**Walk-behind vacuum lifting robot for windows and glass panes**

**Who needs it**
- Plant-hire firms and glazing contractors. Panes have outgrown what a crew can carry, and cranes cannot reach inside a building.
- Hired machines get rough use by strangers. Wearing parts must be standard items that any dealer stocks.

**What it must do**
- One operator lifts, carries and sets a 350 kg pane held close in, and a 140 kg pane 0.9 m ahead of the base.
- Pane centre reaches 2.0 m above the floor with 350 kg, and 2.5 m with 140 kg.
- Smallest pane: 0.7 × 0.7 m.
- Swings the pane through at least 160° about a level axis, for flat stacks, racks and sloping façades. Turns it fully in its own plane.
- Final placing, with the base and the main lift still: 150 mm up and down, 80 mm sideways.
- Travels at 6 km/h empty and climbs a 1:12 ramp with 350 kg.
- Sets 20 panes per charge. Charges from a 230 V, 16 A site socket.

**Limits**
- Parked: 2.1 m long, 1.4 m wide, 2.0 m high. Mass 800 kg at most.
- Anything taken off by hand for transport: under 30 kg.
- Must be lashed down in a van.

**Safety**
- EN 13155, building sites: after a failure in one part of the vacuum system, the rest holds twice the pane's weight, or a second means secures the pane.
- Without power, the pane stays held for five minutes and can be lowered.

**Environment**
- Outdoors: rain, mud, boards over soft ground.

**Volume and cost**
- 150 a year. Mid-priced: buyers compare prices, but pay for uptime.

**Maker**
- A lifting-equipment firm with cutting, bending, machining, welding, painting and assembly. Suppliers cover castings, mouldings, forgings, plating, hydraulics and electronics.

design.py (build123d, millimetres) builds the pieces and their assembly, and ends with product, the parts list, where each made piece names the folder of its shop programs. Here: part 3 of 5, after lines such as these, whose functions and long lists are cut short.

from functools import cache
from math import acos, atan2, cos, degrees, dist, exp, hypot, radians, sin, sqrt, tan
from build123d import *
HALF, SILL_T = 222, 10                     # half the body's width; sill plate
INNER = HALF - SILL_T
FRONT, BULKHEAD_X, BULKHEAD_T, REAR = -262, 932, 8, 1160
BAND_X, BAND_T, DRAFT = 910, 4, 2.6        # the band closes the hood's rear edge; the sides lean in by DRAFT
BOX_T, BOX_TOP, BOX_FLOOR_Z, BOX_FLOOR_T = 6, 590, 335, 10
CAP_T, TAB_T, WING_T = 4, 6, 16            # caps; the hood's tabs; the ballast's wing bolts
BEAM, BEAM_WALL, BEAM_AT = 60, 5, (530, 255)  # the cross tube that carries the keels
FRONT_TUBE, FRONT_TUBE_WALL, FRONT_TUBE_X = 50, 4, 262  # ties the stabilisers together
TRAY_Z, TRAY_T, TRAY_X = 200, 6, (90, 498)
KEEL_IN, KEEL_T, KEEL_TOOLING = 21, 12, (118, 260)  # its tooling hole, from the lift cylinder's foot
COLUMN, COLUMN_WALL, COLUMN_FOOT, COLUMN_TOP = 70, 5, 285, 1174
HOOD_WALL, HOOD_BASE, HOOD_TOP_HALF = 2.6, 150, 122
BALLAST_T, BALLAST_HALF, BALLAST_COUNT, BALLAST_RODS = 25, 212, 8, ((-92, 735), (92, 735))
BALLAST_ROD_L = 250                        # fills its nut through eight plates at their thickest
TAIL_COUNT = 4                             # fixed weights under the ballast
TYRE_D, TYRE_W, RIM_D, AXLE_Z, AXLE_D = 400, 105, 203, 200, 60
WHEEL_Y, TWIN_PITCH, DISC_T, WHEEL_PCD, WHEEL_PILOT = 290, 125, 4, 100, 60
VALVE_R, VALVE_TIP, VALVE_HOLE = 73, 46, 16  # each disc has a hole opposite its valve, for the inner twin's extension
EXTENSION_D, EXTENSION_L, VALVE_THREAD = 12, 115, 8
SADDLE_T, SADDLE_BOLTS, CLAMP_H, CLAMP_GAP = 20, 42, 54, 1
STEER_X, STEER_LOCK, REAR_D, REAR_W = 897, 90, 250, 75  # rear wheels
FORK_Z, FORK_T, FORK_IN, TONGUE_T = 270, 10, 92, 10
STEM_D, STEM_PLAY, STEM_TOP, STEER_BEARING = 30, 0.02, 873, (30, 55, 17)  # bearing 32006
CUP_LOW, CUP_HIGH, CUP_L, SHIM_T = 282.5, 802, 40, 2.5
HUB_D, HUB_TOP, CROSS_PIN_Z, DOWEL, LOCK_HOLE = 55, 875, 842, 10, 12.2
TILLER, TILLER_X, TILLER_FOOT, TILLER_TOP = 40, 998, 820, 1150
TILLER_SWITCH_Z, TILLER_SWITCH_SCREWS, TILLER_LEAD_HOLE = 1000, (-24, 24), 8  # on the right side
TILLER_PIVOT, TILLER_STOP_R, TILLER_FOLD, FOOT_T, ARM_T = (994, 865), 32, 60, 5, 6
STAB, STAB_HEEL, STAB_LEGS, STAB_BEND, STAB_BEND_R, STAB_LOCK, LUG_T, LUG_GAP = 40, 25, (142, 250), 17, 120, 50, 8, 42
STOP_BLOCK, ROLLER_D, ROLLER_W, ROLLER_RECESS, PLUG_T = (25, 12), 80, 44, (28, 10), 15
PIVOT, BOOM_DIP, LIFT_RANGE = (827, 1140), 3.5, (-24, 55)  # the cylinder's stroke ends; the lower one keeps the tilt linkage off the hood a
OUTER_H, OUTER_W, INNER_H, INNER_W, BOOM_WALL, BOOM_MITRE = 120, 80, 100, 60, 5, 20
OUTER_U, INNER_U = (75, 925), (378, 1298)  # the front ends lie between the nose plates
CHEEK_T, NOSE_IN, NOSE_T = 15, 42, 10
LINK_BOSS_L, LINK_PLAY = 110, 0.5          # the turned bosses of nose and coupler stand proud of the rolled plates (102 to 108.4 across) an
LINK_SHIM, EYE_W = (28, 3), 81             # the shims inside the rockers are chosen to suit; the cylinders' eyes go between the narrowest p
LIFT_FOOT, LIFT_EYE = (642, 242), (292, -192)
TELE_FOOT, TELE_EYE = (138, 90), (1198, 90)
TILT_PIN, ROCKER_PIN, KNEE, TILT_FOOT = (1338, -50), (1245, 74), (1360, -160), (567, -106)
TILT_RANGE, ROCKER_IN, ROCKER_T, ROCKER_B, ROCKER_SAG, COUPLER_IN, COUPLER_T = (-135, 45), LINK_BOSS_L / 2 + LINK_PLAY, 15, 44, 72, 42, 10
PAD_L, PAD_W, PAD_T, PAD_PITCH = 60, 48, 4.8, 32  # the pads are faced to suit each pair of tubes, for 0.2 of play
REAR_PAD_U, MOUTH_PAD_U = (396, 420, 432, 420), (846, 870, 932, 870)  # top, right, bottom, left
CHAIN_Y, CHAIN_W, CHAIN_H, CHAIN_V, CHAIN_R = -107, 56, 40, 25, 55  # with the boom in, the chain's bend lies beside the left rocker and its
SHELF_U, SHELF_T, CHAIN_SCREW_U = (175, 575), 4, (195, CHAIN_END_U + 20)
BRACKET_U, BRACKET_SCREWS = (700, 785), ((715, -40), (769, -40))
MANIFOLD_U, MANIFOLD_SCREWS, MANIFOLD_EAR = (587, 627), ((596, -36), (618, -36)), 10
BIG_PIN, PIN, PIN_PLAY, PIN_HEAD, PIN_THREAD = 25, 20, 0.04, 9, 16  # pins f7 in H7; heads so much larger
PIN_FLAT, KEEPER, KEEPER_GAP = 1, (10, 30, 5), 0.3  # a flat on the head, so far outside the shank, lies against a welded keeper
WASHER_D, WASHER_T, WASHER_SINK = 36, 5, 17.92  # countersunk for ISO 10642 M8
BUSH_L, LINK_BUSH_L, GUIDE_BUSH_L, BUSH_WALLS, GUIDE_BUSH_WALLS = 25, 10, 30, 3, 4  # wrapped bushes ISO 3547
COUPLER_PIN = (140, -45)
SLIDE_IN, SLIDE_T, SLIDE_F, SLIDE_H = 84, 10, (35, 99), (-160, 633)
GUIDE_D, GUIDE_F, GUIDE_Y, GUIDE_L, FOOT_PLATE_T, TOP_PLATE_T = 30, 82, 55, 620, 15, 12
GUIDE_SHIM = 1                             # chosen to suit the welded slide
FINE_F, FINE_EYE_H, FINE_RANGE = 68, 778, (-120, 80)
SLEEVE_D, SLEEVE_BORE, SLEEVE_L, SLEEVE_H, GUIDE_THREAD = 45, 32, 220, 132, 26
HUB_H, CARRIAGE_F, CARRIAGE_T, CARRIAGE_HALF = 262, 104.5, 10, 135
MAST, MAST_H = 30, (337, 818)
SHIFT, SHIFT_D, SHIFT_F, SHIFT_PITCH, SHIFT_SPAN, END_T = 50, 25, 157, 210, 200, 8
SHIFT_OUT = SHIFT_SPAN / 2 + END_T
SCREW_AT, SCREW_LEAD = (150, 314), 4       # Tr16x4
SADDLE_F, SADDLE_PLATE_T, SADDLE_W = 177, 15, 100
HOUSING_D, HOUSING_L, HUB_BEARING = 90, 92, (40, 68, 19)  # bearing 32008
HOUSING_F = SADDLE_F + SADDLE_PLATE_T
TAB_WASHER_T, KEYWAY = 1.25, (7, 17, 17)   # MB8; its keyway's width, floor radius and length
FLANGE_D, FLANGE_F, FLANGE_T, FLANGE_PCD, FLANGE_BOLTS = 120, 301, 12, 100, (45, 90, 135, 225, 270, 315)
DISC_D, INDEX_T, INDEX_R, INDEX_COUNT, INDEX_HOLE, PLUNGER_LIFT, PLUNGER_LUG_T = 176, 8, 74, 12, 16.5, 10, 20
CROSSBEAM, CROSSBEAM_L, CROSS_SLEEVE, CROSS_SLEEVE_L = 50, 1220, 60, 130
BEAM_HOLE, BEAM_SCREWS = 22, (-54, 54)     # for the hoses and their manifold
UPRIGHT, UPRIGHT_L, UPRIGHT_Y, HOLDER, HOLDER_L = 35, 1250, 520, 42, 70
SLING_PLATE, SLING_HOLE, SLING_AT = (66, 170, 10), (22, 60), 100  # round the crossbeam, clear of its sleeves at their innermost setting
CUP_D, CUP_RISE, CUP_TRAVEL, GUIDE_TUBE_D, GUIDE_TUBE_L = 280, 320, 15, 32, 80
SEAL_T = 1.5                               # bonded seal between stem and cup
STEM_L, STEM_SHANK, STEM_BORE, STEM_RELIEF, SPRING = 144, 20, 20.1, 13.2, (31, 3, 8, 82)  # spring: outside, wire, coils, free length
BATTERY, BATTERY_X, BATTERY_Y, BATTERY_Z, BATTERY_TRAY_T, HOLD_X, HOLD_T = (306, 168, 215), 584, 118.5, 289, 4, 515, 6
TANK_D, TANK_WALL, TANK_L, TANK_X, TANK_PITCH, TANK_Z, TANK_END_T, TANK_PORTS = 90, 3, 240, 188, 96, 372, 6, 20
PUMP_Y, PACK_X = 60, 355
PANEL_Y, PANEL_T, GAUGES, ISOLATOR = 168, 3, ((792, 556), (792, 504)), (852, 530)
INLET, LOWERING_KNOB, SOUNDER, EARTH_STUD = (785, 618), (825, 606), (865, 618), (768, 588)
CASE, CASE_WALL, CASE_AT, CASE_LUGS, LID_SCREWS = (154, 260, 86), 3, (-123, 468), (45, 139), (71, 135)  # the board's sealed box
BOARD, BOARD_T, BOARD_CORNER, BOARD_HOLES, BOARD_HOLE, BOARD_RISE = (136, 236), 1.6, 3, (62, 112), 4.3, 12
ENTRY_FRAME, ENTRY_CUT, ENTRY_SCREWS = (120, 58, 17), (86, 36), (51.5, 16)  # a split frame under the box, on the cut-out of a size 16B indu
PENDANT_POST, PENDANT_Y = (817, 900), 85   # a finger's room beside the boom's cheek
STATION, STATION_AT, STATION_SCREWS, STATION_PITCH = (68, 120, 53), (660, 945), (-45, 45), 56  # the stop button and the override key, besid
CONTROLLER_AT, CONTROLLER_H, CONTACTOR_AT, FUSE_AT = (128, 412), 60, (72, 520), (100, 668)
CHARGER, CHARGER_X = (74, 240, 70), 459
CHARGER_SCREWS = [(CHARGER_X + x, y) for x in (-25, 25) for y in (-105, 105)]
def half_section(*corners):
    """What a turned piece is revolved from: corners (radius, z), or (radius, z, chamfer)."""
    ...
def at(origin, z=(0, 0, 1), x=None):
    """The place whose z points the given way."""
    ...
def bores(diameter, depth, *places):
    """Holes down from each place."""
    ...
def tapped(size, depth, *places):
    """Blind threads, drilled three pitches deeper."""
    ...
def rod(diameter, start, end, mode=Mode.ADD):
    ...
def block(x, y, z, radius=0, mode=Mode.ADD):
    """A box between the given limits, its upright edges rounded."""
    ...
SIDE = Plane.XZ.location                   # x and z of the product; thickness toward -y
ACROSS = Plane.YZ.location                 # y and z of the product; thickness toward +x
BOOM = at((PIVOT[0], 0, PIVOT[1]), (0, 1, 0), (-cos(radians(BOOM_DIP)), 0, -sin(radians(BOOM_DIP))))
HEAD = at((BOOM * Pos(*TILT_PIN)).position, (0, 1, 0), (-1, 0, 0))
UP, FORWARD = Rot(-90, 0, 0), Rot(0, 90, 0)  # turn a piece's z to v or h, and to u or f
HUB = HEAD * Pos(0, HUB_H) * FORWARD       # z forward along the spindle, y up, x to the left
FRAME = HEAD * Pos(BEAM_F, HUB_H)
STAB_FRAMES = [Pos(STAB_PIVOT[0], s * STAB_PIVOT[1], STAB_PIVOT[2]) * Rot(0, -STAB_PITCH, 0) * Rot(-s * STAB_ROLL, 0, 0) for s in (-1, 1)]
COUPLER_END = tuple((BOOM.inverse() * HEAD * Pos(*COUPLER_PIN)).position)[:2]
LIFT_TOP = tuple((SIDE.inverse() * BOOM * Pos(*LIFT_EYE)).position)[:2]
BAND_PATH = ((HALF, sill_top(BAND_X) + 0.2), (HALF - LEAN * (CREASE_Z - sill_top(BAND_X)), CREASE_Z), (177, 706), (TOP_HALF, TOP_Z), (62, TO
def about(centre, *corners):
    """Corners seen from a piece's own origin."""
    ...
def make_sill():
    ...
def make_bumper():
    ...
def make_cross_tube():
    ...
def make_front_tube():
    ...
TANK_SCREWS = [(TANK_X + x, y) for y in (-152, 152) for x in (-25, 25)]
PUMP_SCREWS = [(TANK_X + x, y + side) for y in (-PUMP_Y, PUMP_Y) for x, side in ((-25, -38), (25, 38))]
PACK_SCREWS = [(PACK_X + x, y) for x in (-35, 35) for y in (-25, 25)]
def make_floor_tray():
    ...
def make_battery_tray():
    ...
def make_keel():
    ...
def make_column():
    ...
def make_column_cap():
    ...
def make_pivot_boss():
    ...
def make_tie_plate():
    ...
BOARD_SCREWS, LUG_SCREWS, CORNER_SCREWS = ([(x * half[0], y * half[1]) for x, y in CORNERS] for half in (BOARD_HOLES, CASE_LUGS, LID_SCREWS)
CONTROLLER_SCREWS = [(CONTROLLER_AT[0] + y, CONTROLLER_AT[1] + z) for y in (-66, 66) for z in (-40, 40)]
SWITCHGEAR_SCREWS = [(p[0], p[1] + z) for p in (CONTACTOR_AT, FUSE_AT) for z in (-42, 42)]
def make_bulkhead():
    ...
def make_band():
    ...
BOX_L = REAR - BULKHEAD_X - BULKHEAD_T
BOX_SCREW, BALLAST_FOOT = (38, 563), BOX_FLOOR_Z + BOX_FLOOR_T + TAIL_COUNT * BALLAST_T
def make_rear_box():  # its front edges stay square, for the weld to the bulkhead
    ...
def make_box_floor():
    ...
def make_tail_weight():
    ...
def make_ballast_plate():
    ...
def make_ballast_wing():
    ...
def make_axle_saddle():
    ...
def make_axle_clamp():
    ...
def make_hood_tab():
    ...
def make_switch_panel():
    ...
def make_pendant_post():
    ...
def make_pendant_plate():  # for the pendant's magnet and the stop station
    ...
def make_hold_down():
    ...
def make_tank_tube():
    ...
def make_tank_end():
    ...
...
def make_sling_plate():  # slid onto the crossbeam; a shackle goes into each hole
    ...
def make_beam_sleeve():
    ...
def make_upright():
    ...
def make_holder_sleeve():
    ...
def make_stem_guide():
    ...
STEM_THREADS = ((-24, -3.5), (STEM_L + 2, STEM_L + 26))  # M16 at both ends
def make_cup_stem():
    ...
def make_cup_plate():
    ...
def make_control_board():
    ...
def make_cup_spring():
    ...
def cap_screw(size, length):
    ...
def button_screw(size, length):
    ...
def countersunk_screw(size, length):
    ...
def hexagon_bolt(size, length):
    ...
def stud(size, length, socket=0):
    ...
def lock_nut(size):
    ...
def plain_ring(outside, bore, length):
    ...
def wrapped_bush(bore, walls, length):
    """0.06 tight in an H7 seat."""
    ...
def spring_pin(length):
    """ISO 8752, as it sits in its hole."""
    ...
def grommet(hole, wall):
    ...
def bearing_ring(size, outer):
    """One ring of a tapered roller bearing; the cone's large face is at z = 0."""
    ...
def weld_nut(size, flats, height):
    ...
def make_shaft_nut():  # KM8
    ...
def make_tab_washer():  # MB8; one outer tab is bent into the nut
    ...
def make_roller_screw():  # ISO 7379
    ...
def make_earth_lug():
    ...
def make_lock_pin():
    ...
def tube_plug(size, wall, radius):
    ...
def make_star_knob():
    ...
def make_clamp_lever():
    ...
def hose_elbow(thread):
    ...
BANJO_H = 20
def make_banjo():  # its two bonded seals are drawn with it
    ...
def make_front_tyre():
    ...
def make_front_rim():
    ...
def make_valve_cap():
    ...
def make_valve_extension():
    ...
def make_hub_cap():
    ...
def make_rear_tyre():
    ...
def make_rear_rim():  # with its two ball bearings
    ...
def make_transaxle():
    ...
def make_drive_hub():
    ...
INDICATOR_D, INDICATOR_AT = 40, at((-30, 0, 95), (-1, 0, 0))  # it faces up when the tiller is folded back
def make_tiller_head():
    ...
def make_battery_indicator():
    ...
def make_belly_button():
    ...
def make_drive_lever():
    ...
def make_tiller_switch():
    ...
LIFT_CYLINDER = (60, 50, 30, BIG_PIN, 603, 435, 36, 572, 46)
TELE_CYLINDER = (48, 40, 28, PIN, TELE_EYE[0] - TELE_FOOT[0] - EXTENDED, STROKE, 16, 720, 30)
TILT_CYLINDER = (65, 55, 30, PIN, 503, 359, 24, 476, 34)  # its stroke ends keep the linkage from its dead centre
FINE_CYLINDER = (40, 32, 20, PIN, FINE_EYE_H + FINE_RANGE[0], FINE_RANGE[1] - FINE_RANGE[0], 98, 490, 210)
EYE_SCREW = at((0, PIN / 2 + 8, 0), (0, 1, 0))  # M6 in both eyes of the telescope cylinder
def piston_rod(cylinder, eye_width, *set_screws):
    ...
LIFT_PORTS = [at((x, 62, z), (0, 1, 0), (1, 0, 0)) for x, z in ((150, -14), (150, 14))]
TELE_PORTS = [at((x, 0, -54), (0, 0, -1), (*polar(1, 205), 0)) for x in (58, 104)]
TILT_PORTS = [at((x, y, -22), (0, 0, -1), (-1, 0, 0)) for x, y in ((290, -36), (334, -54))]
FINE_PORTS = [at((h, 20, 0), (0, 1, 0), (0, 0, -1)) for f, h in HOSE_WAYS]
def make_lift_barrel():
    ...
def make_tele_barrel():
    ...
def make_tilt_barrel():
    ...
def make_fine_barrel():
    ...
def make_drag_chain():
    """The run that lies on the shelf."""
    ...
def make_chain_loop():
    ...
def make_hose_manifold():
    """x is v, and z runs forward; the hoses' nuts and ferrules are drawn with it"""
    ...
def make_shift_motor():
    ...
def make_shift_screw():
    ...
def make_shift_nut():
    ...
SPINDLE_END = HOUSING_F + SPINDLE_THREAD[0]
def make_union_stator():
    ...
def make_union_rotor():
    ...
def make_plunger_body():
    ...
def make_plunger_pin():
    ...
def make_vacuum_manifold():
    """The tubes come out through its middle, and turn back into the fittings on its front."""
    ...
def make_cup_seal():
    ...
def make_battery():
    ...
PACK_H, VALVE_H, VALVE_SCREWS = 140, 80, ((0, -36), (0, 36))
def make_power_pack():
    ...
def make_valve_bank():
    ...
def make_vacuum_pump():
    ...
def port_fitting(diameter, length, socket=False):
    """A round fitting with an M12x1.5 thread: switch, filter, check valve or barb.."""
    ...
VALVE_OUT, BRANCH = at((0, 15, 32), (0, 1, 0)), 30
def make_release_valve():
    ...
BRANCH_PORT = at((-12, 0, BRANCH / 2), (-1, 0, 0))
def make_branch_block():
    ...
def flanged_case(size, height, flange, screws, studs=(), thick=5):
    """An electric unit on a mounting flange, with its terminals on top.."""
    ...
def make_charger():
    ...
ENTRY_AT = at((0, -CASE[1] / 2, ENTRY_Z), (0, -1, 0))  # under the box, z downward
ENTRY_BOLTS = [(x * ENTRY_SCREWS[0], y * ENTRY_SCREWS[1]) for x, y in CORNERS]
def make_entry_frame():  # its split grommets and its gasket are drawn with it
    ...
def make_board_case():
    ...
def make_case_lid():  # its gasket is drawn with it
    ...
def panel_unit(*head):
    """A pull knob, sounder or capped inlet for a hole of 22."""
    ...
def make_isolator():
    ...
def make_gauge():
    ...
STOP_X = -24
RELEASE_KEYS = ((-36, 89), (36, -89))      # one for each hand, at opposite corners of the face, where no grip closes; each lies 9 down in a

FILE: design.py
def make_pendant():
    with BuildPart() as pendant:
        block((-52, 52), (-105, 105), (0, 38), 12)
        with Locations((0, -9, 38)), GridLocations(44, 26, 2, 5):
            Box(34, 18, 3)
        block((-17, 17), (-96, -78), (38, 39.5))  # grip key
        for x, y in RELEASE_KEYS:
            rod(24, (x, y, 38), (x, y, 50))
            bores(18, 9, (x, y, 50))
        for x in (-30, 0, 30):
            rod(9, (x, 61, 38), (x, 61, 42))  # lamps: held, low vacuum, overload
        rod(22, (0, 84, 38), (0, 84, 50))  # speed knob
        rod(16, (-30, -125, 19), (-30, -105, 19))
        rod(16, (STOP_X, 100, 19), (STOP_X, 105, 19), Mode.SUBTRACT)
        rod(24, (STOP_X, 88, 19), (STOP_X, 100, 19), Mode.SUBTRACT)
    return pendant.part


def make_stop_station():
    width, height, depth = STATION
    with BuildPart() as station:
        block((-width / 2, width / 2), (-height / 2, height / 2), (0, depth), 6)
        rod(28, (0, -STATION_PITCH / 2, depth), (0, -STATION_PITCH / 2, depth + 8))  # override switch, and its key
        block((-1.5, 1.5), (-STATION_PITCH / 2 - 9, 9 - STATION_PITCH / 2), (depth + 8, depth + 22), 1)
        rod(16, (0, -height / 2 - 20, depth / 2), (0, -height / 2, depth / 2))  # gland
        bores(22.2, 10, (0, STATION_PITCH / 2, depth))
        tapped(4, 8, *(at((0, y, 0), (0, 0, -1)) for y in STATION_SCREWS))
    return station.part


def make_station_button():
    with BuildPart() as button:
        revolve(half_section((0, -10), (11, -10), (11, 0), (15, 0), (15, 10), (11, 10), (11, 20), (20, 23), (20, 36, 4), (0, 36)), Axis.Z)
    return button.part


def make_stop_button():
    with BuildPart() as button:
        revolve(half_section((0, -16), (11.5, -16), (11.5, -5), (8, -5), (8, 0), (11, 0), (11, 12), (17, 14), (17, 26, 4), (0, 26)), Axis.Z)
    return button.part


# ---- Places
SIDES = (-1, 1)                            # left, right
FLIP = Rot(180, 0, 0)


def pair(frame, inner, thickness):
    """Two plates either side of a frame's middle."""
    return [frame * Pos(0, 0, -inner - thickness), frame * Pos(0, 0, inner)]


def outward(frame, distance):
    """Two places either side of a frame's middle, z outward."""
    return [frame * FLIP * Pos(0, 0, distance), frame * Pos(0, 0, distance)]


def aimed(frame, start, end):
    return frame * Pos(*start) * Rot(0, 0, degrees(atan2(end[1] - start[1], end[0] - start[0])))


def spot(place):
    return [round(v, 3) for v in place.position]


def way(place, local=(0, 0, 1)):
    return [round(v, 6) for v in (place * Pos(*local)).position - place.position]


MIDDLE = SIDE * FLIP                       # z toward the right side
LIFT_AT, TELE_AT, TILT_AT = aimed(SIDE, LIFT_FOOT, LIFT_TOP), aimed(BOOM, TELE_FOOT, TELE_EYE), aimed(BOOM, TILT_FOOT, KNEE)
FINE_AT = aimed(HEAD, (FINE_F, 0), (FINE_F, FINE_EYE_H))
ROCKER_AT, COUPLER_AT = aimed(BOOM, ROCKER_PIN, KNEE), aimed(BOOM, KNEE, COUPLER_END)
TILLER_AT = SIDE * Pos(*TILLER_PIVOT)
TILLER_HEAD_AT = Pos(TILLER_X, 0, TILLER_TOP)
AXLES = [at((0, 0, AXLE_Z), (0, s, 0)) for s in SIDES]
WHEELS = [axle * Pos(0, 0, WHEEL_Y + k * TWIN_PITCH) * Rot(0, 0, 180 * k) for axle in AXLES for k in (0, 1)]  # the outer disc's hole lies over the inner wheel's valve
VALVE_ENDS = [wheel * Pos(VALVE_R, 0, VALVE_TIP - VALVE_THREAD) for wheel in WHEELS]
PINS = {  # name: the middle of each copy, with x toward its keeper, and its length
    "Boom pin": ([BOOM, BOOM * Pos(*LIFT_EYE) * Rot(0, 0, 150)], BOOM_W), "Foot pin": ([at((LIFT_FOOT[0], 0, LIFT_FOOT[1]), (0, 1, 0))], KEEL_W),
    "Cylinder pin": ([BOOM * Pos(*TILT_FOOT) * Rot(0, 0, 60)], NOSE_W),
    "Tilt pin": ([HEAD, HEAD * Pos(*COUPLER_PIN) * Rot(0, 0, 180)], SLIDE_W), "Mast pin": ([HEAD * Pos(FINE_F, FINE_EYE_H)], MAST_W),
    "Stabiliser pin": (STAB_FRAMES, LUG_W), "Rear axle": ([at((STEER_X, 0, REAR_D / 2), (0, 1, 0), (0, 0, 1))], FORK_W)}
KEPT = {"Boom pin": BIG_PIN, "Foot pin": BIG_PIN, "Cylinder pin": PIN, "Tilt pin": BIG_PIN, "Rear axle": PIN}
KEEPER_AT = [middle * Pos(diameter / 2 + PIN_FLAT + KEEPER_GAP + KEEPER[0] / 2, 0, (PINS[name][1] + KEEPER[2]) / 2) for name, diameter in KEPT.items() for middle in PINS[name][0]]
EYE_AT = [BOOM * Pos(*p) for p in (TELE_FOOT, TELE_EYE)]
PIN_AT = {name: [middle * Pos(0, 0, -length / 2) for middle in middles] for name, (middles, length) in PINS.items()}
PIN_COPIES = [f"{name}-{k + 1}" for name, places in PIN_AT.items() for k in range(len(places))] + ["Steering stem-1"]
ROCKER_PIN_AT = [BOOM * Pos(*p) for p in (ROCKER_PIN, KNEE)]
WASHER_AT = [*(tail * FLIP for places in PIN_AT.values() for tail in places), Pos(STEER_X, 0, HUB_TOP), *(end for pin in ROCKER_PIN_AT for end in outward(pin, ROCKER_W / 2)),
             *(end for p in SHIFT_RODS for end in outward(HEAD * Pos(*p), SHIFT_OUT))]
REAR_PADS = [BOOM * face for face in round_the_boom(REAR_PAD_U, INNER_H, INNER_W)]
MOUTH_FACES = [BOOM * face for face in round_the_boom(MOUTH_PAD_U, OUTER_H, OUTER_W)]
STAB_HANDS = [frame * (Location() if s < 0 else FLIP) for frame, s in zip(STAB_FRAMES, SIDES)]
SLEEVE_AT = [FRAME * Pos(0, 1, s * UPRIGHT_Y) for s in SIDES]
UPRIGHT_F = (CROSS_SLEEVE + UPRIGHT) / 2
CUP_SPOTS = [(s, h) for s in SIDES for h in (CUP_RISE, -CUP_RISE)]
HOLDER_AT = [FRAME * at((UPRIGHT_F, h, s * (UPRIGHT_Y + 0.5)), (0, -s, 0), (1, 0, 0)) for s, h in CUP_SPOTS]  # y outward
CUP_Y = UPRIGHT_Y + 0.5 - (HOLDER + GUIDE_TUBE_D) / 2
STEM_AT = [FRAME * at((UPRIGHT_F - GUIDE_TUBE_L / 2, h, s * CUP_Y), (1, 0, 0), (0, 0, -s)) for s, h in CUP_SPOTS]  # x inward
COUPLING_AT = [stem * Pos(0, 0, STEM_THREADS[0][0]) * FLIP for stem in STEM_AT]
ELBOW_AT = [cylinder * port for cylinder, ports in ((LIFT_AT, LIFT_PORTS), (TELE_AT, TELE_PORTS), (TILT_AT, TILT_PORTS), (FINE_AT, FINE_PORTS)) for port in ports]
BATTERY_AT = [Pos(BATTERY_X, s * BATTERY_Y, BATTERY_Z) * Rot(0, 0, 90 - 90 * s) for s in SIDES]
VALVE_AT = Pos(PACK_X, 0, TRAY_Z + PACK_H)
TANK_XS = (TANK_X - TANK_PITCH / 2, TANK_X + TANK_PITCH / 2)
FILTER_L, SENSOR_L = 34, 40


def tank_ports(side, level):
    return [at((x, side * (TANK_L / 2 + TANK_END_T), TANK_Z + level * TANK_PORTS), (0, side, 0), (0, 0, side)) for x in TANK_XS]


def on_bulkhead(y, z):
    """On the bulkhead's front face: y up, z forward."""
    return at((BULKHEAD_X, y, z), (-1, 0, 0), (0, -1, 0))


def on_panel(x, z):
    return at((x, PANEL_Y, z), (0, 1, 0), (-1, 0, 0))


RELEASE_AT = [port * Rot(0, 0, 90) for port in tank_ports(-1, 1)]
FILTER_AT = [valve * VALVE_OUT for valve in RELEASE_AT]
BRANCH_AT = [place * Pos(0, 0, FILTER_L) for place in FILTER_AT]
CASE_PLACE = on_bulkhead(*CASE_AT)
BOARD_PLACE = CASE_PLACE * Pos(0, 0, BOARD_RISE) * Rot(0, 0, 180)  # its two large plugs lie over the entry frame
PANEL_UNITS = [on_panel(*p) * Pos(0, 0, PANEL_T) for p in (INLET, LOWERING_KNOB, SOUNDER)]
EARTH_AT = on_panel(*EARTH_STUD) * Rot(0, 180, 0)  # behind the panel, on bare metal
MANIFOLD_AT = BOOM * at((MANIFOLD_U[0], 0, 0), (1, 0, 0), (0, 1, 0))
TILLER_SWITCH_AT = at((TILLER_X, TILLER / 2, TILLER_SWITCH_Z), (0, 1, 0))
PENDANT_AT = at((765, PENDANT_Y, 965), (0, 1, 0), (-1, 0, 0))
STATION_PLACE = at((STATION_AT[0], PENDANT_Y, STATION_AT[1]), (0, 1, 0), (-1, 0, 0))
CONTROLLER_STUDS = [(x, -28) for x in (42, 14, -14, -42)] + [(x, 28) for x in (30, 0, -30)]  # B-, M1, M2, B+; tiller, brake, board
CONTACTOR_STUDS = ((0, -18), (0, 18))
FUSE_STUDS = ((0, -18), (0, 18), (22, -18), (-22, -18), (-22, 18))  # to the isolator, from the battery, from the charger; the control rail in and out
MOUNTING_SCREWS = {  # M6x12, by what they hold
    "tank": [Pos(x, y, TRAY_Z + TANK_END_T) for x, y in TANK_SCREWS], "pumps": [Pos(x, y, TRAY_Z + 6) for x, y in PUMP_SCREWS],
    "switchgear": [on_bulkhead(*p) * Pos(0, 0, 5) for p in CONTROLLER_SCREWS + SWITCHGEAR_SCREWS], "charger": [Pos(x, y, TRAY_Z - TRAY_T) * FLIP for x, y in CHARGER_SCREWS],
    "case": [CASE_PLACE * Pos(*p, 5) for p in LUG_SCREWS], "motor": [HEAD * Pos(*p, SHIFT_OUT + 6) for p in MOTOR_SCREWS]}
CHAIN_SCREWS = [BOOM * at((u, v - 4, CHAIN_Y + y), (0, -1, 0)) for u, v in zip(CHAIN_SCREW_U, (CHAIN_V - CHAIN_H / 2, CHAIN_LOW)) for y in (-13, 13)]
GUIDE_SCREWS = [*(HEAD * at((f, h, y), (0, s, 0)) for h, s in ((-FOOT_PLATE_T, -1), (GUIDE_L + GUIDE_SHIM + TOP_PLATE_T, 1)) for f, y in GUIDES), HEAD * at((FINE_F, -FOOT_PLATE_T, 0), (0, -1, 0))]
BIG_BUSHES = [*outward(BOOM, (OUTER_W - 1) / 2 - BUSH_L), *outward(HEAD, LINK_BOSS_L / 2 - BUSH_L), *(place for p in SHIFT_RODS for place in outward(HEAD * Pos(*p), SADDLE_W / 2 - BUSH_L)),
              *outward(HEAD * Pos(*COUPLER_PIN), LINK_BOSS_L / 2 - BUSH_L)]
LINK_BUSHES = [*outward(BOOM * Pos(*ROCKER_PIN), NOSE_IN + NOSE_T - LINK_BUSH_L), *outward(BOOM * Pos(*KNEE), COUPLER_IN)]
LINK_SHIMS = [place for pin in ROCKER_PIN_AT for place in outward(pin, ROCKER_IN - LINK_SHIM[1])]
GUIDE_BUSHES = [place for f, y in GUIDES for place in outward(HEAD * Pos(f, SLEEVE_H + SLEEVE_L / 2, y) * UP, SLEEVE_L / 2 - GUIDE_BUSH_L)]
STEER_SEATS = [Pos(STEER_X, 0, CUP_LOW), Pos(STEER_X, 0, CUP_HIGH) * FLIP]
HUB_SEATS = [HUB * Pos(0, 0, HOUSING_F), HUB * Pos(0, 0, HOUSING_F + HOUSING_L) * FLIP]
PLUNGER_AT = HUB * Pos(0, INDEX_R, HOUSING_F + HOUSING_L - PLUNGER_LUG_T)


def copies(make, places):
    piece = make() if callable(make) else make
    return [place * piece for place in places]


if __name__ == "__main__":
    assembly = Compound(children=[
        *copies(make_sill, pair(SIDE, INNER, SILL_T)[::-1]),  # Sill
        ACROSS * Pos(0, 0, FRONT - SILL_T) * make_bumper(),  # Bumper-1
        SIDE * Pos(*BEAM_AT) * make_cross_tube(),  # Cross tube-1
        SIDE * Pos(FRONT_TUBE_X, TRAY_Z - TRAY_T - FRONT_TUBE / 2) * make_front_tube(),  # Front tube-1
        Pos(0, 0, TRAY_Z - TRAY_T) * make_floor_tray(),  # Floor tray-1
        *copies(make_keel, pair(SIDE * Pos(*LIFT_FOOT), KEEL_IN, KEEL_T)[::-1]),  # Keel
        *copies(make_battery_tray, [at((BATTERY_X, s * (KEEL_IN + KEEL_T), BATTERY_Z), (0, s, 0), (-s, 0, 0)) for s in SIDES]),  # Battery tray
        Pos(PIVOT[0], 0, COLUMN_FOOT) * make_column(),  # Column-1
        Pos(PIVOT[0], 0, COLUMN_TOP) * make_column_cap(),  # Column cap-1
        BOOM * Pos(0, 0, (1 - OUTER_W) / 2) * make_pivot_boss(),  # Pivot boss-1
        *copies(make_tie_plate, pair(SIDE * Pos(PIVOT[0], 345), COLUMN / 2, BULKHEAD_T)[::-1]),  # Tie plate
        *copies(make_steering_cup, STEER_SEATS),  # Steering cup
        ACROSS * Pos(0, 0, BULKHEAD_X) * make_bulkhead(),  # Bulkhead-1
        *copies(make_band, [at((x, s * HALF, BAND_PATH[0][1]), (s, 0, 0), (0, s, 0)) for s, x in zip(SIDES, (BULKHEAD_X, BAND_X))]),  # Band
        Pos(REAR - BOX_L, 0, BOX_TOP) * make_rear_box(),  # Rear box-1
        Pos(REAR - BOX_L, 0, BOX_FLOOR_Z) * make_box_floor(),  # Box floor-1
        *copies(make_axle_saddle, pair(SIDE * Pos(0, AXLE_Z), INNER - SADDLE_T, SADDLE_T)[::-1]),  # Axle saddle

        *copies(make_hood_tab, [place * Pos(0, 0, -HOOD_WALL - TAB_T) for place in HOOD_SCREW_PLACES]),  # Hood tab
        SIDE * Pos(*ISOLATOR, -PANEL_Y - PANEL_T) * make_switch_panel(),  # Switch panel-1
        SIDE * Pos(*PENDANT_POST, -COLUMN / 2) * FLIP * make_pendant_post(),  # Pendant post-1
        SIDE * Pos(*PENDANT_POST, -PENDANT_Y) * make_pendant_plate(),  # Pendant plate-1
        *copies(make_upper_lug, [STAB_HANDS[0] * Pos(0, 0, LUG_GAP / 2), STAB_HANDS[1] * Pos(0, 0, -LUG_GAP / 2 - LUG_T)]),  # Upper lug
        *copies(make_lower_lug, [STAB_HANDS[0] * Pos(0, 0, -LUG_GAP / 2 - LUG_T), STAB_HANDS[1] * Pos(0, 0, LUG_GAP / 2)]),  # Lower lug
        *copies(make_stop_block, [hand * place for hand in STAB_HANDS for place in (Pos(57, STAB / 2 + 6), Pos(-STAB / 2 - 6, -57) * Rot(0, 0, 90))]),  # Stop block
        make_hood(),  # Hood-1
        *copies(plain_ring(18, 6.4, 1.6), HOOD_SCREW_PLACES),  # Hood washer
        *copies(button_screw(6, 12), [place * Pos(0, 0, 1.6) for place in HOOD_SCREW_PLACES]),  # Hood screw
        *copies(make_tail_weight, [Pos(REAR - BOX_L, 0, BOX_FLOOR_Z + BOX_FLOOR_T + k * BALLAST_T) for k in range(TAIL_COUNT)]),  # Tail weight
        *copies(weld_nut(16, 24, 13), [on_bulkhead(*p) for p in BALLAST_RODS]),  # Ballast nut
        *copies(make_ballast_plate, [ACROSS * Pos(0, BALLAST_FOOT, REAR - BOX_L + k * BALLAST_T) for k in range(BALLAST_COUNT)]),  # Ballast plate
        *copies(stud(16, BALLAST_ROD_L), [ACROSS * Pos(*p, REAR - BOX_L + BALLAST_COUNT * BALLAST_T + WING_T) for p in BALLAST_RODS]),  # Ballast rod
        *copies(make_ballast_wing, [ACROSS * Pos(*p, REAR - BOX_L + BALLAST_COUNT * BALLAST_T) for p in BALLAST_RODS]),  # Ballast wing
        *copies(button_screw(6, 12), outward(MIDDLE * Pos(REAR - BOX_L + BOX_SCREW[0], -BOX_SCREW[1]), BALLAST_HALF + 12)),  # Ballast screw

        Pos(0, 0, AXLE_Z) * make_transaxle(),  # Transaxle-1
        *copies(make_drive_hub, AXLES),  # Drive hub
        *copies(make_axle_clamp, pair(SIDE * Pos(0, AXLE_Z), INNER - SADDLE_T, SADDLE_T)[::-1]),  # Axle clamp
        *copies(cap_screw(12, 75), [Pos(x, s * (INNER - SADDLE_T / 2), AXLE_Z + CLAMP_H) for s in SIDES for x in (-SADDLE_BOLTS, SADDLE_BOLTS)]),  # Axle bolt
        *copies(make_front_rim, WHEELS),  # Front rim
        *copies(make_front_tyre, WHEELS),  # Front tyre
        *copies(make_valve_extension, VALVE_ENDS[::2]),  # Valve extension
        *copies(make_valve_cap, VALVE_ENDS[1::2]),  # Valve cap
        *copies(make_wheel_spacer, [axle * Pos(0, 0, WHEEL_Y + DISC_T / 2) for axle in AXLES]),  # Wheel spacer
        *copies(hexagon_bolt(12, 150), [axle * Pos(*p, WHEEL_Y + TWIN_PITCH + DISC_T / 2) for axle in AXLES for p in WHEEL_BOLTS]),  # Wheel bolt
        *copies(make_hub_cap, [axle * Pos(0, 0, WHEEL_Y + TWIN_PITCH + DISC_T / 2) for axle in AXLES]),  # Hub cap

        Pos(STEER_X, 0, FORK_Z) * make_fork(),  # Fork-1
        Pos(STEER_X, 0, FORK_Z) * make_stop_tongue(),  # Stop tongue-1
        Pos(STEER_X, 0, STEM_FOOT) * make_steering_stem(),  # Steering stem-1
        Pos(STEER_X, 0, CUP_LOW - SHIM_T) * plain_ring(42, 30.1, SHIM_T),  # Support washer-1
        *copies(bearing_ring(STEER_BEARING, True), STEER_SEATS),  # Steering bearing cup
        *copies(bearing_ring(STEER_BEARING, False), STEER_SEATS),  # Steering bearing cone
        *copies(make_rear_rim, [at((STEER_X, s * FORK_IN / 2, REAR_D / 2), (0, s, 0)) for s in SIDES]),  # Rear rim
        *copies(make_rear_tyre, [at((STEER_X, s * FORK_IN / 2, REAR_D / 2), (0, s, 0)) for s in SIDES]),  # Rear tyre
        Pos(STEER_X, 0, CUP_HIGH) * make_tiller_hub(),  # Tiller hub-1
        at((STEER_X - 25, 0, CROSS_PIN_Z), (1, 0, 0)) * spring_pin(50),  # Cross pin-1
        Pos(STEER_X, 0, STEM_TOP) * plain_ring(28, 20, HUB_TOP - STEM_TOP),  # Steering shim-1
        *copies(make_tiller_arm, pair(TILLER_AT, HUB_D / 2, ARM_T)[::-1]),  # Tiller arm
        Pos(TILLER_X, 0, TILLER_FOOT) * make_tiller_tube(),  # Tiller tube-1
        *copies(make_tiller_foot, pair(TILLER_AT, TILLER / 2, FOOT_T)[::-1]),  # Tiller foot
        *copies(button_screw(6, 8), [place for p in FOOT_SCREWS for place in outward(TILLER_AT * Pos(*p), TILLER / 2 + FOOT_T)[::-1]]),  # Foot screw
        *copies(plain_ring(24, 13, 2.5), pair(TILLER_AT, TILLER / 2 + FOOT_T, 2.5)[::-1]),  # Friction washer
        TILLER_AT * Pos(0, 0, HUB_D / 2 + ARM_T) * hexagon_bolt(12, 85),  # Tiller bolt-1
        TILLER_AT * FLIP * Pos(0, 0, HUB_D / 2 + ARM_T) * lock_nut(12),  # Tiller nut-1
        TILLER_AT * Pos(0, -TILLER_STOP_R, -35) * spring_pin(70),  # Tiller stop pin-1
        TILLER_HEAD_AT * make_tiller_head(),  # Tiller head-1
        TILLER_HEAD_AT * Pos(0, 0, 188) * make_belly_button(),  # Belly button-1
        TILLER_HEAD_AT * INDICATOR_AT * make_battery_indicator(),  # Battery indicator-1
        *copies(make_drive_lever, [TILLER_HEAD_AT * at((14, s * 62, 152), (0, -1, 0)) for s in SIDES]),  # Drive lever
        TILLER_HEAD_AT * at((0, -30, -20), (0, -1, 0)) * cap_screw(8, 65),  # Tiller head screw-1
        TILLER_SWITCH_AT * make_tiller_switch(),  # Tiller switch-1
        *copies(button_screw(4, 8), [TILLER_SWITCH_AT * Pos(0, z, 4) for z in TILLER_SWITCH_SCREWS]),  # Switch screw

        *copies(make_stabiliser_arm, STAB_FRAMES),  # Stabiliser arm
        *copies(make_arm_plug, [frame * STAB_TIP for frame in STAB_FRAMES]),  # Arm plug
        *copies(make_roller, [frame * STAB_TIP * Pos(0, 0, PLUG_T + 0.5) for frame in STAB_FRAMES]),  # Roller
        *copies(make_roller_screw, [frame * STAB_TIP * Pos(0, 0, PLUG_T) for frame in STAB_FRAMES]),  # Roller screw
        *copies(make_lock_pin, [frame * Pos(STAB_LOCK, 0, LUG_W / 2) for frame in STAB_FRAMES]),  # Lock pin

        LIFT_AT * make_lift_barrel(),  # Lift cylinder-1
        LIFT_AT * Pos(dist(LIFT_FOOT, LIFT_TOP), 0) * piston_rod(LIFT_CYLINDER, OUTER_W - 1),  # Lift rod-1
        BOOM * Pos(OUTER_U[0], 0) * make_outer_boom(),  # Outer boom-1
        *copies(make_boom_cheek, pair(BOOM, OUTER_W / 2, CHEEK_T)),  # Boom cheek
        BOOM * at((SHELF_U[0], CHAIN_V - CHAIN_H / 2 - SHELF_T, -OUTER_W / 2), (0, 1, 0)) * make_chain_shelf(),  # Chain shelf-1
        MOUTH_FACES[2] * make_mouth_plate(),  # Mouth plate-1
        *copies(make_mouth_pad, [face * Pos(0, 0, -BOOM_WALL - PAD_T) for face in MOUTH_FACES]),  # Mouth pad
        *copies(stud(10, 8, 5), [face * screw * Pos(0, 0, -0.5) for face in MOUTH_FACES for screw in PAD_SCREWS]),  # Pad set screw
        TELE_AT * make_tele_barrel(),  # Telescope cylinder-1
        BOOM * Pos(*TELE_EYE) * piston_rod(TELE_CYLINDER, EYE_W, EYE_SCREW),  # Telescope rod-1
        BOOM * Pos(INNER_U[0], 0) * make_inner_boom(),  # Inner boom-1
        *copies(make_rear_pad, REAR_PADS),  # Rear pad
        *copies(countersunk_screw(5, 10), [face * screw * Pos(0, 0, PAD_T - 0.8) for face in REAR_PADS for screw in PAD_SCREWS]),  # Pad screw
        *copies(make_nose_spacer, pair(BOOM * Pos(INNER_U[1], 0), INNER_W / 2, NOSE_IN - INNER_W / 2)),  # Nose spacer
        *copies(make_nose_plate, pair(BOOM * Pos(*TILT_PIN), NOSE_IN, NOSE_T)),  # Nose plate
        HEAD * Pos(0, 0, -LINK_BOSS_L / 2) * make_nose_boss(),  # Nose boss-1
        BOOM * make_chain_bracket(),  # Chain bracket-1
        *copies(button_screw(8, 12), [BOOM * Pos(*p) * FLIP * Pos(0, 0, NOSE_IN + NOSE_T + 4) for p in BRACKET_SCREWS]),  # Bracket screw
        BOOM * Pos(0, 0, CHAIN_Y) * make_drag_chain(),  # Drag chain-1
        BOOM * Pos(0, 0, CHAIN_Y) * make_chain_loop(),  # Chain loop-1
        *copies(button_screw(4, 8), CHAIN_SCREWS),  # Chain screw
        MANIFOLD_AT * make_hose_manifold(),  # Hose manifold-1
        *copies(cap_screw(6, 20), [BOOM * Pos(*p) * FLIP * Pos(0, 0, NOSE_W / 2 + MANIFOLD_EAR) for p in MANIFOLD_SCREWS]),  # Ear screw
        TILT_AT * make_tilt_barrel(),  # Tilt cylinder-1
        TILT_AT * Pos(dist(TILT_FOOT, KNEE), 0) * piston_rod(TILT_CYLINDER, EYE_W),  # Tilt rod-1
        *copies(make_rocker, pair(ROCKER_AT, ROCKER_IN, ROCKER_T)),  # Rocker
        *copies(make_coupler, pair(COUPLER_AT, COUPLER_IN, COUPLER_T)),  # Coupler
        BOOM * Pos(*COUPLER_END, -LINK_BOSS_L / 2) * make_coupler_tube(),  # Coupler tube-1
        *copies(plain_ring(LINK_SHIM[0], PIN + 0.1, LINK_SHIM[1]), LINK_SHIMS),  # Link shim

        *copies(make_slide_side, pair(HEAD, SLIDE_IN, SLIDE_T)),  # Slide side
        *copies(make_tilt_boss, [*outward(HEAD, ROCKER_IN), *outward(HEAD * Pos(*COUPLER_PIN), ROCKER_IN)]),  # Tilt boss
        HEAD * Pos(0, -FOOT_PLATE_T) * UP * make_slide_foot(),  # Slide foot-1
        HEAD * Pos(0, GUIDE_L + GUIDE_SHIM) * UP * make_slide_top(),  # Slide top-1
        *copies(make_lift_guide, [HEAD * Pos(f, 0, y) * UP for f, y in GUIDES]),  # Lift guide
        *copies(plain_ring(24, 12.1, GUIDE_SHIM), [HEAD * Pos(f, GUIDE_L, y) * UP for f, y in GUIDES]),  # Guide shim
        FINE_AT * make_fine_barrel(),  # Fine lift cylinder-1
        FINE_AT * Pos(FINE_EYE_H, 0) * piston_rod(FINE_CYLINDER, MAST - 1),  # Fine lift rod-1
        *copies(make_carriage_sleeve, [HEAD * Pos(f, SLEEVE_H, y) * UP for f, y in GUIDES]),  # Carriage sleeve
        HUB * Pos(0, 0, CARRIAGE_F) * make_carriage_plate(),  # Carriage plate-1
        *copies(make_carriage_end, pair(HEAD * Pos(CARRIAGE_F + CARRIAGE_T, HUB_H), SHIFT_SPAN / 2, END_T)),  # Carriage end
        HEAD * Pos(CARRIAGE_F + MAST / 2, MAST_H[0]) * UP * make_mast(),  # Mast-1
        *copies(make_mast_head, pair(HEAD * Pos(FINE_F, FINE_EYE_H), MAST / 2, (MAST_W - MAST) / 2)),  # Mast head
        *copies(make_shift_guide, [HEAD * Pos(*p, -SHIFT_OUT) for p in SHIFT_RODS]),  # Shift guide
        *copies(cap_screw(12, 30), GUIDE_SCREWS),  # Guide screw
        HEAD * Pos(*SCREW_AT, SHIFT_OUT) * make_shift_motor(),  # Shift gear motor-1
        HEAD * Pos(*SCREW_AT) * make_shift_screw(),  # Shift lead screw-1
        HEAD * Pos(*SCREW_AT) * make_shift_nut(),  # Shift nut-1
        *copies(make_shift_sleeve, [HEAD * Pos(*p, -SADDLE_W / 2) for p in SHIFT_RODS]),  # Shift sleeve
        HUB * Pos(0, 0, SADDLE_F) * make_saddle_plate(),  # Saddle plate-1
        HUB_SEATS[0] * make_hub_housing(),  # Hub housing-1
        PLUNGER_AT * Pos(0, -INDEX_R) * make_plunger_lug(),  # Plunger lug-1
        *copies(cap_screw(6, 20), [HUB * Pos(*p, SADDLE_F - 12) * FLIP for p in NUT_SCREWS]),  # Nut screw
        *copies(bearing_ring(HUB_BEARING, True), HUB_SEATS),  # Hub bearing cup
        *copies(bearing_ring(HUB_BEARING, False), HUB_SEATS),  # Hub bearing cone
        HUB_SEATS[0] * make_spindle(),  # Spindle-1
        HUB_SEATS[0] * FLIP * make_tab_washer(),  # Tab washer-1
        HUB_SEATS[0] * FLIP * Pos(0, 0, TAB_WASHER_T) * make_shaft_nut(),  # Shaft nut-1
        HUB * Pos(0, 0, SPINDLE_END) * make_union_stator(),  # Rotary union-1
        HUB * Pos(0, 0, SPINDLE_END) * make_union_rotor(),  # Union rotor-1
        HUB * Pos(*UNION_SCREW, SPINDLE_END - 36) * FLIP * cap_screw(6, 45),  # Union screw-1
        PLUNGER_AT * make_plunger_body(),  # Index plunger-1
        PLUNGER_AT * make_plunger_pin(),  # Plunger pin-1
        HUB * Pos(0, 0, FLANGE_F) * make_index_disc(),  # Index disc-1
        HUB * Pos(0, 0, FLANGE_F + INDEX_T) * make_beam_flange(),  # Beam flange-1
        *copies(cap_screw(10, 30), [HUB * Pos(*p, FLANGE_F + INDEX_T + FLANGE_T) for p in FLANGE_HOLES]),  # Flange screw

        FRAME * make_crossbeam(),  # Crossbeam-1
        *copies(make_sling_plate, pair(FRAME * Pos(0, -0.2), SLING_AT, SLING_PLATE[2])),  # Sling plate
        *copies(tube_plug(CROSSBEAM, 4, 6), outward(FRAME, CROSSBEAM_L / 2)),  # Beam cap
        FRAME * Pos(CROSSBEAM / 2, 0) * make_vacuum_manifold(),  # Vacuum manifold-1
        *copies(cap_screw(4, 10), [FRAME * at((CROSSBEAM / 2 + 6, 0, y), (1, 0, 0)) for y in BEAM_SCREWS]),  # Manifold screw
        *copies(grommet(BEAM_HOLE, 4), outward(FRAME * FORWARD, CROSSBEAM / 2 - 4)),  # Beam grommet
        *copies(make_beam_sleeve, SLEEVE_AT),  # Beam sleeve
        *copies(make_upright, [FRAME * Pos(UPRIGHT_F, 0, s * UPRIGHT_Y) * UP for s in SIDES]),  # Upright
        *copies(tube_plug(UPRIGHT, 3, 5), [place for s in SIDES for place in outward(FRAME * Pos(UPRIGHT_F, 0, s * UPRIGHT_Y) * UP, UPRIGHT_L / 2)]),  # Upright cap
        *copies(make_holder_sleeve, HOLDER_AT),  # Holder sleeve
        *copies(make_stem_guide, STEM_AT),  # Stem guide
        *copies(weld_nut(10, 17, 8), [*(place * UP * Pos(0, 0, CROSS_SLEEVE / 2) for place in SLEEVE_AT), *(place * UP * Pos(0, 0, HOLDER / 2) for place in HOLDER_AT), Pos(HOLD_X, 0, BEAM_AT[1] + BEAM / 2)]),  # Weld nut
        *copies(make_clamp_lever, [place * UP * Pos(0, 0, CROSS_SLEEVE / 2 + 8) * Rot(0, 0, -90 * s) for place, s in zip(SLEEVE_AT, SIDES)]),  # Clamp lever
        *copies(make_star_knob, [place * UP * Pos(0, 0, HOLDER / 2 + 8) for place in HOLDER_AT]),  # Star knob
        *copies(make_cup_stem, STEM_AT),  # Cup stem
        *copies(make_cup_spring, [place * Pos(0, 0, GUIDE_TUBE_L) for place in STEM_AT]),  # Cup spring
        *copies(plain_ring(24, 16.7, SEAL_T), [place * Pos(0, 0, STEM_L - SEAL_T) for place in STEM_AT]),  # Bonded seal
        *copies(make_cup_plate, [place * Pos(0, 0, STEM_L) for place in STEM_AT]),  # Suction cup
        *copies(make_cup_seal, [place * Pos(0, 0, STEM_L) for place in STEM_AT]),  # Cup seal
        *copies(lock_nut(16), [place * FLIP for place in STEM_AT]),  # Stem nut
        *copies(hose_elbow(10), COUPLING_AT),  # Cup elbow

        *copies(make_boom_pin, PIN_AT["Boom pin"]),  # Boom pin
        *copies(make_foot_pin, PIN_AT["Foot pin"]),  # Foot pin
        *copies(make_cylinder_pin, PIN_AT["Cylinder pin"]),  # Cylinder pin
        *copies(make_eye_pin, EYE_AT),  # Eye pin
        *copies(stud(6, 10, 3), [eye * EYE_SCREW for eye in EYE_AT]),  # Eye set screw
        *copies(make_rocker_pin, ROCKER_PIN_AT),  # Rocker pin
        *copies(make_tilt_pin, PIN_AT["Tilt pin"]),  # Tilt pin
        *copies(make_mast_pin, PIN_AT["Mast pin"]),  # Mast pin
        *copies(make_stabiliser_pin, PIN_AT["Stabiliser pin"]),  # Stabiliser pin
        *copies(make_rear_axle, PIN_AT["Rear axle"]),  # Rear axle
        *copies(make_pin_keeper, KEEPER_AT),  # Pin keeper
        *copies(make_pin_washer, WASHER_AT),  # Pin washer
        *copies(countersunk_screw(8, 16), [place * Pos(0, 0, WASHER_T) for place in WASHER_AT]),  # Pin screw
        *copies(wrapped_bush(BIG_PIN, BUSH_WALLS, BUSH_L), BIG_BUSHES),  # Pivot bush
        *copies(wrapped_bush(PIN, BUSH_WALLS, LINK_BUSH_L), LINK_BUSHES),  # Link bush
        *copies(wrapped_bush(GUIDE_D, GUIDE_BUSH_WALLS, GUIDE_BUSH_L), GUIDE_BUSHES),  # Guide bush
        *copies(make_banjo, ELBOW_AT),  # Hose elbow
        *copies(hexagon_bolt(12, BANJO_H + 9), [port * Pos(0, 0, BANJO_H) for port in ELBOW_AT]),  # Banjo bolt

        *copies(make_battery, BATTERY_AT),  # Battery
        Pos(HOLD_X, 0, BATTERY_Z + BATTERY[2]) * make_hold_down(),  # Hold-down bar-1
        Pos(HOLD_X, 0, 526) * stud(10, 250),  # Battery rod-1
        Pos(HOLD_X, 0, BATTERY_Z + BATTERY[2] + HOLD_T) * lock_nut(10),  # Battery nut-1
        Pos(PACK_X, 0, TRAY_Z) * make_power_pack(),  # Hydraulic power pack-1
        *copies(cap_screw(8, 16), [Pos(*p, TRAY_Z - TRAY_T) * FLIP for p in PACK_SCREWS]),  # Pack screw
        VALVE_AT * make_valve_bank(),  # Valve bank-1
        *copies(cap_screw(8, 90), [VALVE_AT * Pos(*p, VALVE_H) for p in VALVE_SCREWS]),  # Valve screw
        *copies(make_tank_tube, [at((x, 0, TANK_Z), (0, 1, 0)) for x in TANK_XS]),  # Tank tube
        *copies(make_tank_end, [Pos(TANK_X, s * TANK_L / 2, TRAY_Z) * Rot(0, 0, 90 - 90 * s) for s in SIDES]),  # Tank end
        *copies(make_vacuum_pump, [Pos(TANK_X, s * PUMP_Y, TRAY_Z) for s in SIDES]),  # Vacuum pump
        *copies(port_fitting(26, SENSOR_L), tank_ports(1, 1)),  # Vacuum switch
        *copies(port_fitting(16, 30), tank_ports(1, -1)),  # Check valve
        *copies(port_fitting(14, 8), tank_ports(-1, -1)),  # Drain plug
        *copies(make_release_valve, RELEASE_AT),  # Release valve
        *copies(port_fitting(30, FILTER_L, True), FILTER_AT),  # Vacuum filter
        *copies(make_branch_block, BRANCH_AT),  # Branch block
        *copies(port_fitting(26, SENSOR_L), [branch * BRANCH_PORT for branch in BRANCH_AT]),  # Warning switch
        on_bulkhead(*CONTROLLER_AT) * flanged_case((116, 98), CONTROLLER_H, (146, 100), about(CONTROLLER_AT, *CONTROLLER_SCREWS), CONTROLLER_STUDS),  # Traction controller-1
        on_bulkhead(*CONTACTOR_AT) * flanged_case((44, 64), 42, (44, 100), ((0, -42), (0, 42)), CONTACTOR_STUDS),  # Line contactor-1
        on_bulkhead(*FUSE_AT) * flanged_case((68, 64), 26, (68, 100), ((0, -42), (0, 42)), FUSE_STUDS),  # Main fuse-1
        Pos(CHARGER_X, 0, TRAY_Z) * make_charger(),  # Charger-1
        on_panel(*ISOLATOR) * make_isolator(),  # Isolator switch-1
        on_panel(*ISOLATOR) * Pos(0, 0, PANEL_T) * plain_ring(32, 22, 6),  # Isolator nut-1
        *copies(make_gauge, [on_panel(*p) * Pos(0, 0, PANEL_T) for p in GAUGES]),  # Vacuum gauge
        PANEL_UNITS[0] * panel_unit((17, 0), (17, 4), (15, 4), (15, 20, 2), (0, 20)),  # Mains inlet-1
        PANEL_UNITS[1] * panel_unit((15, 0), (15, 4), (4, 4), (4, 24), (12, 27), (12, 34, 2), (0, 34)),  # Lowering knob-1
        PANEL_UNITS[2] * panel_unit((17, 0), (17, 22, 5), (0, 22)),  # Warning sounder-1
        *copies(plain_ring(30, 22, 6), [place * FLIP * Pos(0, 0, PANEL_T) for place in PANEL_UNITS]),  # Panel nut

        EARTH_AT * FLIP * stud(6, 16),  # Earth stud-1
        EARTH_AT * plain_ring(11, 6.4, 1),  # Toothed washer-1
        EARTH_AT * Pos(0, 0, 1) * make_earth_lug(),  # Earth lug-1
        EARTH_AT * Pos(0, 0, 2) * lock_nut(6),  # Earth nut-1
        CASE_PLACE * make_board_case(),  # Board case-1
        BOARD_PLACE * make_control_board(),  # Control board-1
        CASE_PLACE * ENTRY_AT * make_entry_frame(),  # Entry frame-1
        *copies(cap_screw(4, 25), [CASE_PLACE * ENTRY_AT * Pos(*p, ENTRY_FRAME[2]) for p in ENTRY_BOLTS]),  # Entry screw
        CASE_PLACE * Pos(0, 0, CASE[2]) * make_case_lid(),  # Case lid-1
        *copies(cap_screw(4, 8), [CASE_PLACE * Pos(*p, z) for places, z in ((BOARD_SCREWS, BOARD_RISE + BOARD_T), (CORNER_SCREWS, CASE[2] + CASE_WALL)) for p in places]),  # Board screw
        PENDANT_AT * make_pendant(),  # Control pendant-1
        PENDANT_AT * Pos(STOP_X, 105, 19) * UP * make_stop_button(),  # Emergency stop button-1
        STATION_PLACE * make_stop_station(),  # Stop station-1
        STATION_PLACE * Pos(0, STATION_PITCH / 2, STATION[2]) * make_station_button(),  # Chassis stop button-1
        *copies(cap_screw(4, 10), [STATION_PLACE * Pos(0, y, -CAP_T) * FLIP for y in STATION_SCREWS]),  # Station screw
        *copies(cap_screw(6, 12), [place for places in MOUNTING_SCREWS.values() for place in places]),  # Mounting screw
    ])

    def every(name, *numbers):
        """Copies by number: (name, 3) is 1 to 3, (name, 4, 6) is 4 to 6."""
        return [f"{name}-{k}" for k in range(numbers[0] if len(numbers) > 1 else 1, numbers[-1] + 1)]

    def one(*names):
        return [f"{name}-1" for name in names]

    def pinned(*pins):
        """Pins with their washers and screws."""
        return [name for pin in pins for name in (pin, f"Pin washer-{PIN_COPIES.index(pin) + 1}", f"Pin screw-{PIN_COPIES.index(pin) + 1}")]

    ROCKER_ENDS, SHIFT_ENDS = ((len(PIN_COPIES) + k + 1, len(PIN_COPIES) + k + 4) for k in (0, 4))  # the numbers of their washers and screws

    def banjos(first):
        return [*every("Hose elbow", first, first + 1), *every("Banjo bolt", first, first + 1)]

    def mounting(*what):
        keys = [key for key, places in MOUNTING_SCREWS.items() for _ in places]
        return [f"Mounting screw-{k + 1}" for k, key in enumerate(keys) if key in what]

    # ---- What each piece is
    BLUE, ZINC, BLACK, STEEL = "#0f4580 paint", "zinc steel", "black plastic", "structural steel S355"
    MADE = {
        (STEEL, BLUE): ("Sill", "Bumper", "Cross tube", "Front tube", "Floor tray", "Keel", "Column", "Column cap", "Pivot boss", "Tie plate", "Steering cup", "Bulkhead", "Box floor", "Axle saddle", "Hood tab", "Switch panel",
                        "Pendant post", "Pendant plate", "Pin keeper", "Fork", "Stabiliser arm", "Upper lug", "Lower lug", "Stop block", "Ballast wing", "Axle clamp", "Stop tongue", "Steering stem", "Tiller hub", "Tiller arm", "Tiller tube", "Tiller foot", "Arm plug",
                        "Outer boom", "Mouth plate", "Boom cheek", "Chain shelf", "Inner boom", "Nose spacer", "Nose plate", "Nose boss", "Rocker", "Coupler", "Coupler tube", "Slide side", "Tilt boss",
                        "Slide foot", "Slide top", "Carriage sleeve", "Carriage plate", "Carriage end", "Mast", "Mast head"),
        ("mild steel S235", BLUE): ("Battery tray", "Band", "Rear box", "Chain bracket", "Tank tube", "Tank end"),
        (STEEL, "black paint"): ("Shift sleeve", "Saddle plate", "Hub housing", "Plunger lug"),
        (STEEL, "black zinc steel"): ("Index disc",),
        (STEEL, ZINC): ("Beam flange", "Crossbeam", "Sling plate", "Beam sleeve", "Upright", "Holder sleeve", "Stem guide"),
        ("mild steel S235", ZINC): ("Ballast plate", "Tail weight", "Hold-down bar"),
        ("alloy steel 42CrMo4", ZINC): ("Boom pin", "Foot pin", "Cylinder pin", "Eye pin", "Tilt pin", "Mast pin", "Stabiliser pin", "Rocker pin", "Spindle"),
        ("free-cutting steel 11SMnPb30", ZINC): ("Pin washer",),
        ("alloy steel 42CrMo4", "nickel"): ("Cup stem",),
        ("stainless steel 304", "stainless steel"): ("Cup spring",),
        ("hardened shaft steel", "chrome"): ("Lift guide", "Shift guide"),
        ("aluminium 6061-T6", "aluminium"): ("Wheel spacer", "Suction cup"),
        ("PA6", "white plastic"): ("Roller", "Mouth pad", "Rear pad"),
        ("ASA", "#6dbfe3 plastic"): ("Hood",),
        ("FR4", "green plastic"): ("Control board",)}
    # Screws and studs without a lock nut are set with medium thread lock. It would crack ASA, so the hood's screws have a nylon patch instead.
    STANDARD = {"Hood screw": "ISO7380 M6x12", "Ballast rod": f"ROD M16x{BALLAST_ROD_L}", "Ballast screw": "ISO7380 M6x12", "Axle bolt": "ISO4762 M12x75", "Wheel bolt": "ISO4017 M12x150", "Manifold screw": "ISO4762 M4x10",
                "Foot screw": "ISO7380 M6x8", "Entry screw": "ISO4762 M4x25", "Station screw": "ISO4762 M4x10", "Earth nut": "ISO7040 M6", "Tiller bolt": "ISO4017 M12x85", "Tiller nut": "ISO7040 M12", "Tiller head screw": "ISO4762 M8x65",
                "Pad screw": "ISO10642 M5x10", "Bracket screw": "ISO7380 M8x12", "Chain screw": "ISO7380 M4x8", "Guide screw": "ISO4762 M12x30", "Nut screw": "ISO4762 M6x20", "Union screw": "ISO4762 M6x45",
                "Flange screw": "ISO4762 M10x30", "Stem nut": "ISO7040 M16", "Pin screw": "ISO10642 M8x16", "Battery rod": "ROD M10x250", "Battery nut": "ISO7040 M10", "Pack screw": "ISO4762 M8x16",
                "Valve screw": "ISO4762 M8x90", "Board screw": "ISO4762 M4x8", "Switch screw": "ISO7380 M4x8", "Ear screw": "ISO4762 M6x20", "Eye set screw": "ISO4026 M6x10", "Mounting screw": "ISO4762 M6x12"}

    def male(size, pitch, start, end):
        return {"male": True, "d": size, "pitch": pitch, "from": [0, 0, start], "to": [0, 0, end]}

    def female(size, pitch, depth, *places):
        return [{"male": False, "d": size, "pitch": pitch, "from": spot(place), "to": spot(place * Pos(0, 0, -depth))} for place in places]

    def unit(name, finish, material, grams, *threads):
        return {"bought": name, "finish": finish, "material": material, "grams": grams, **({"threads": list(threads)} if threads else {})}
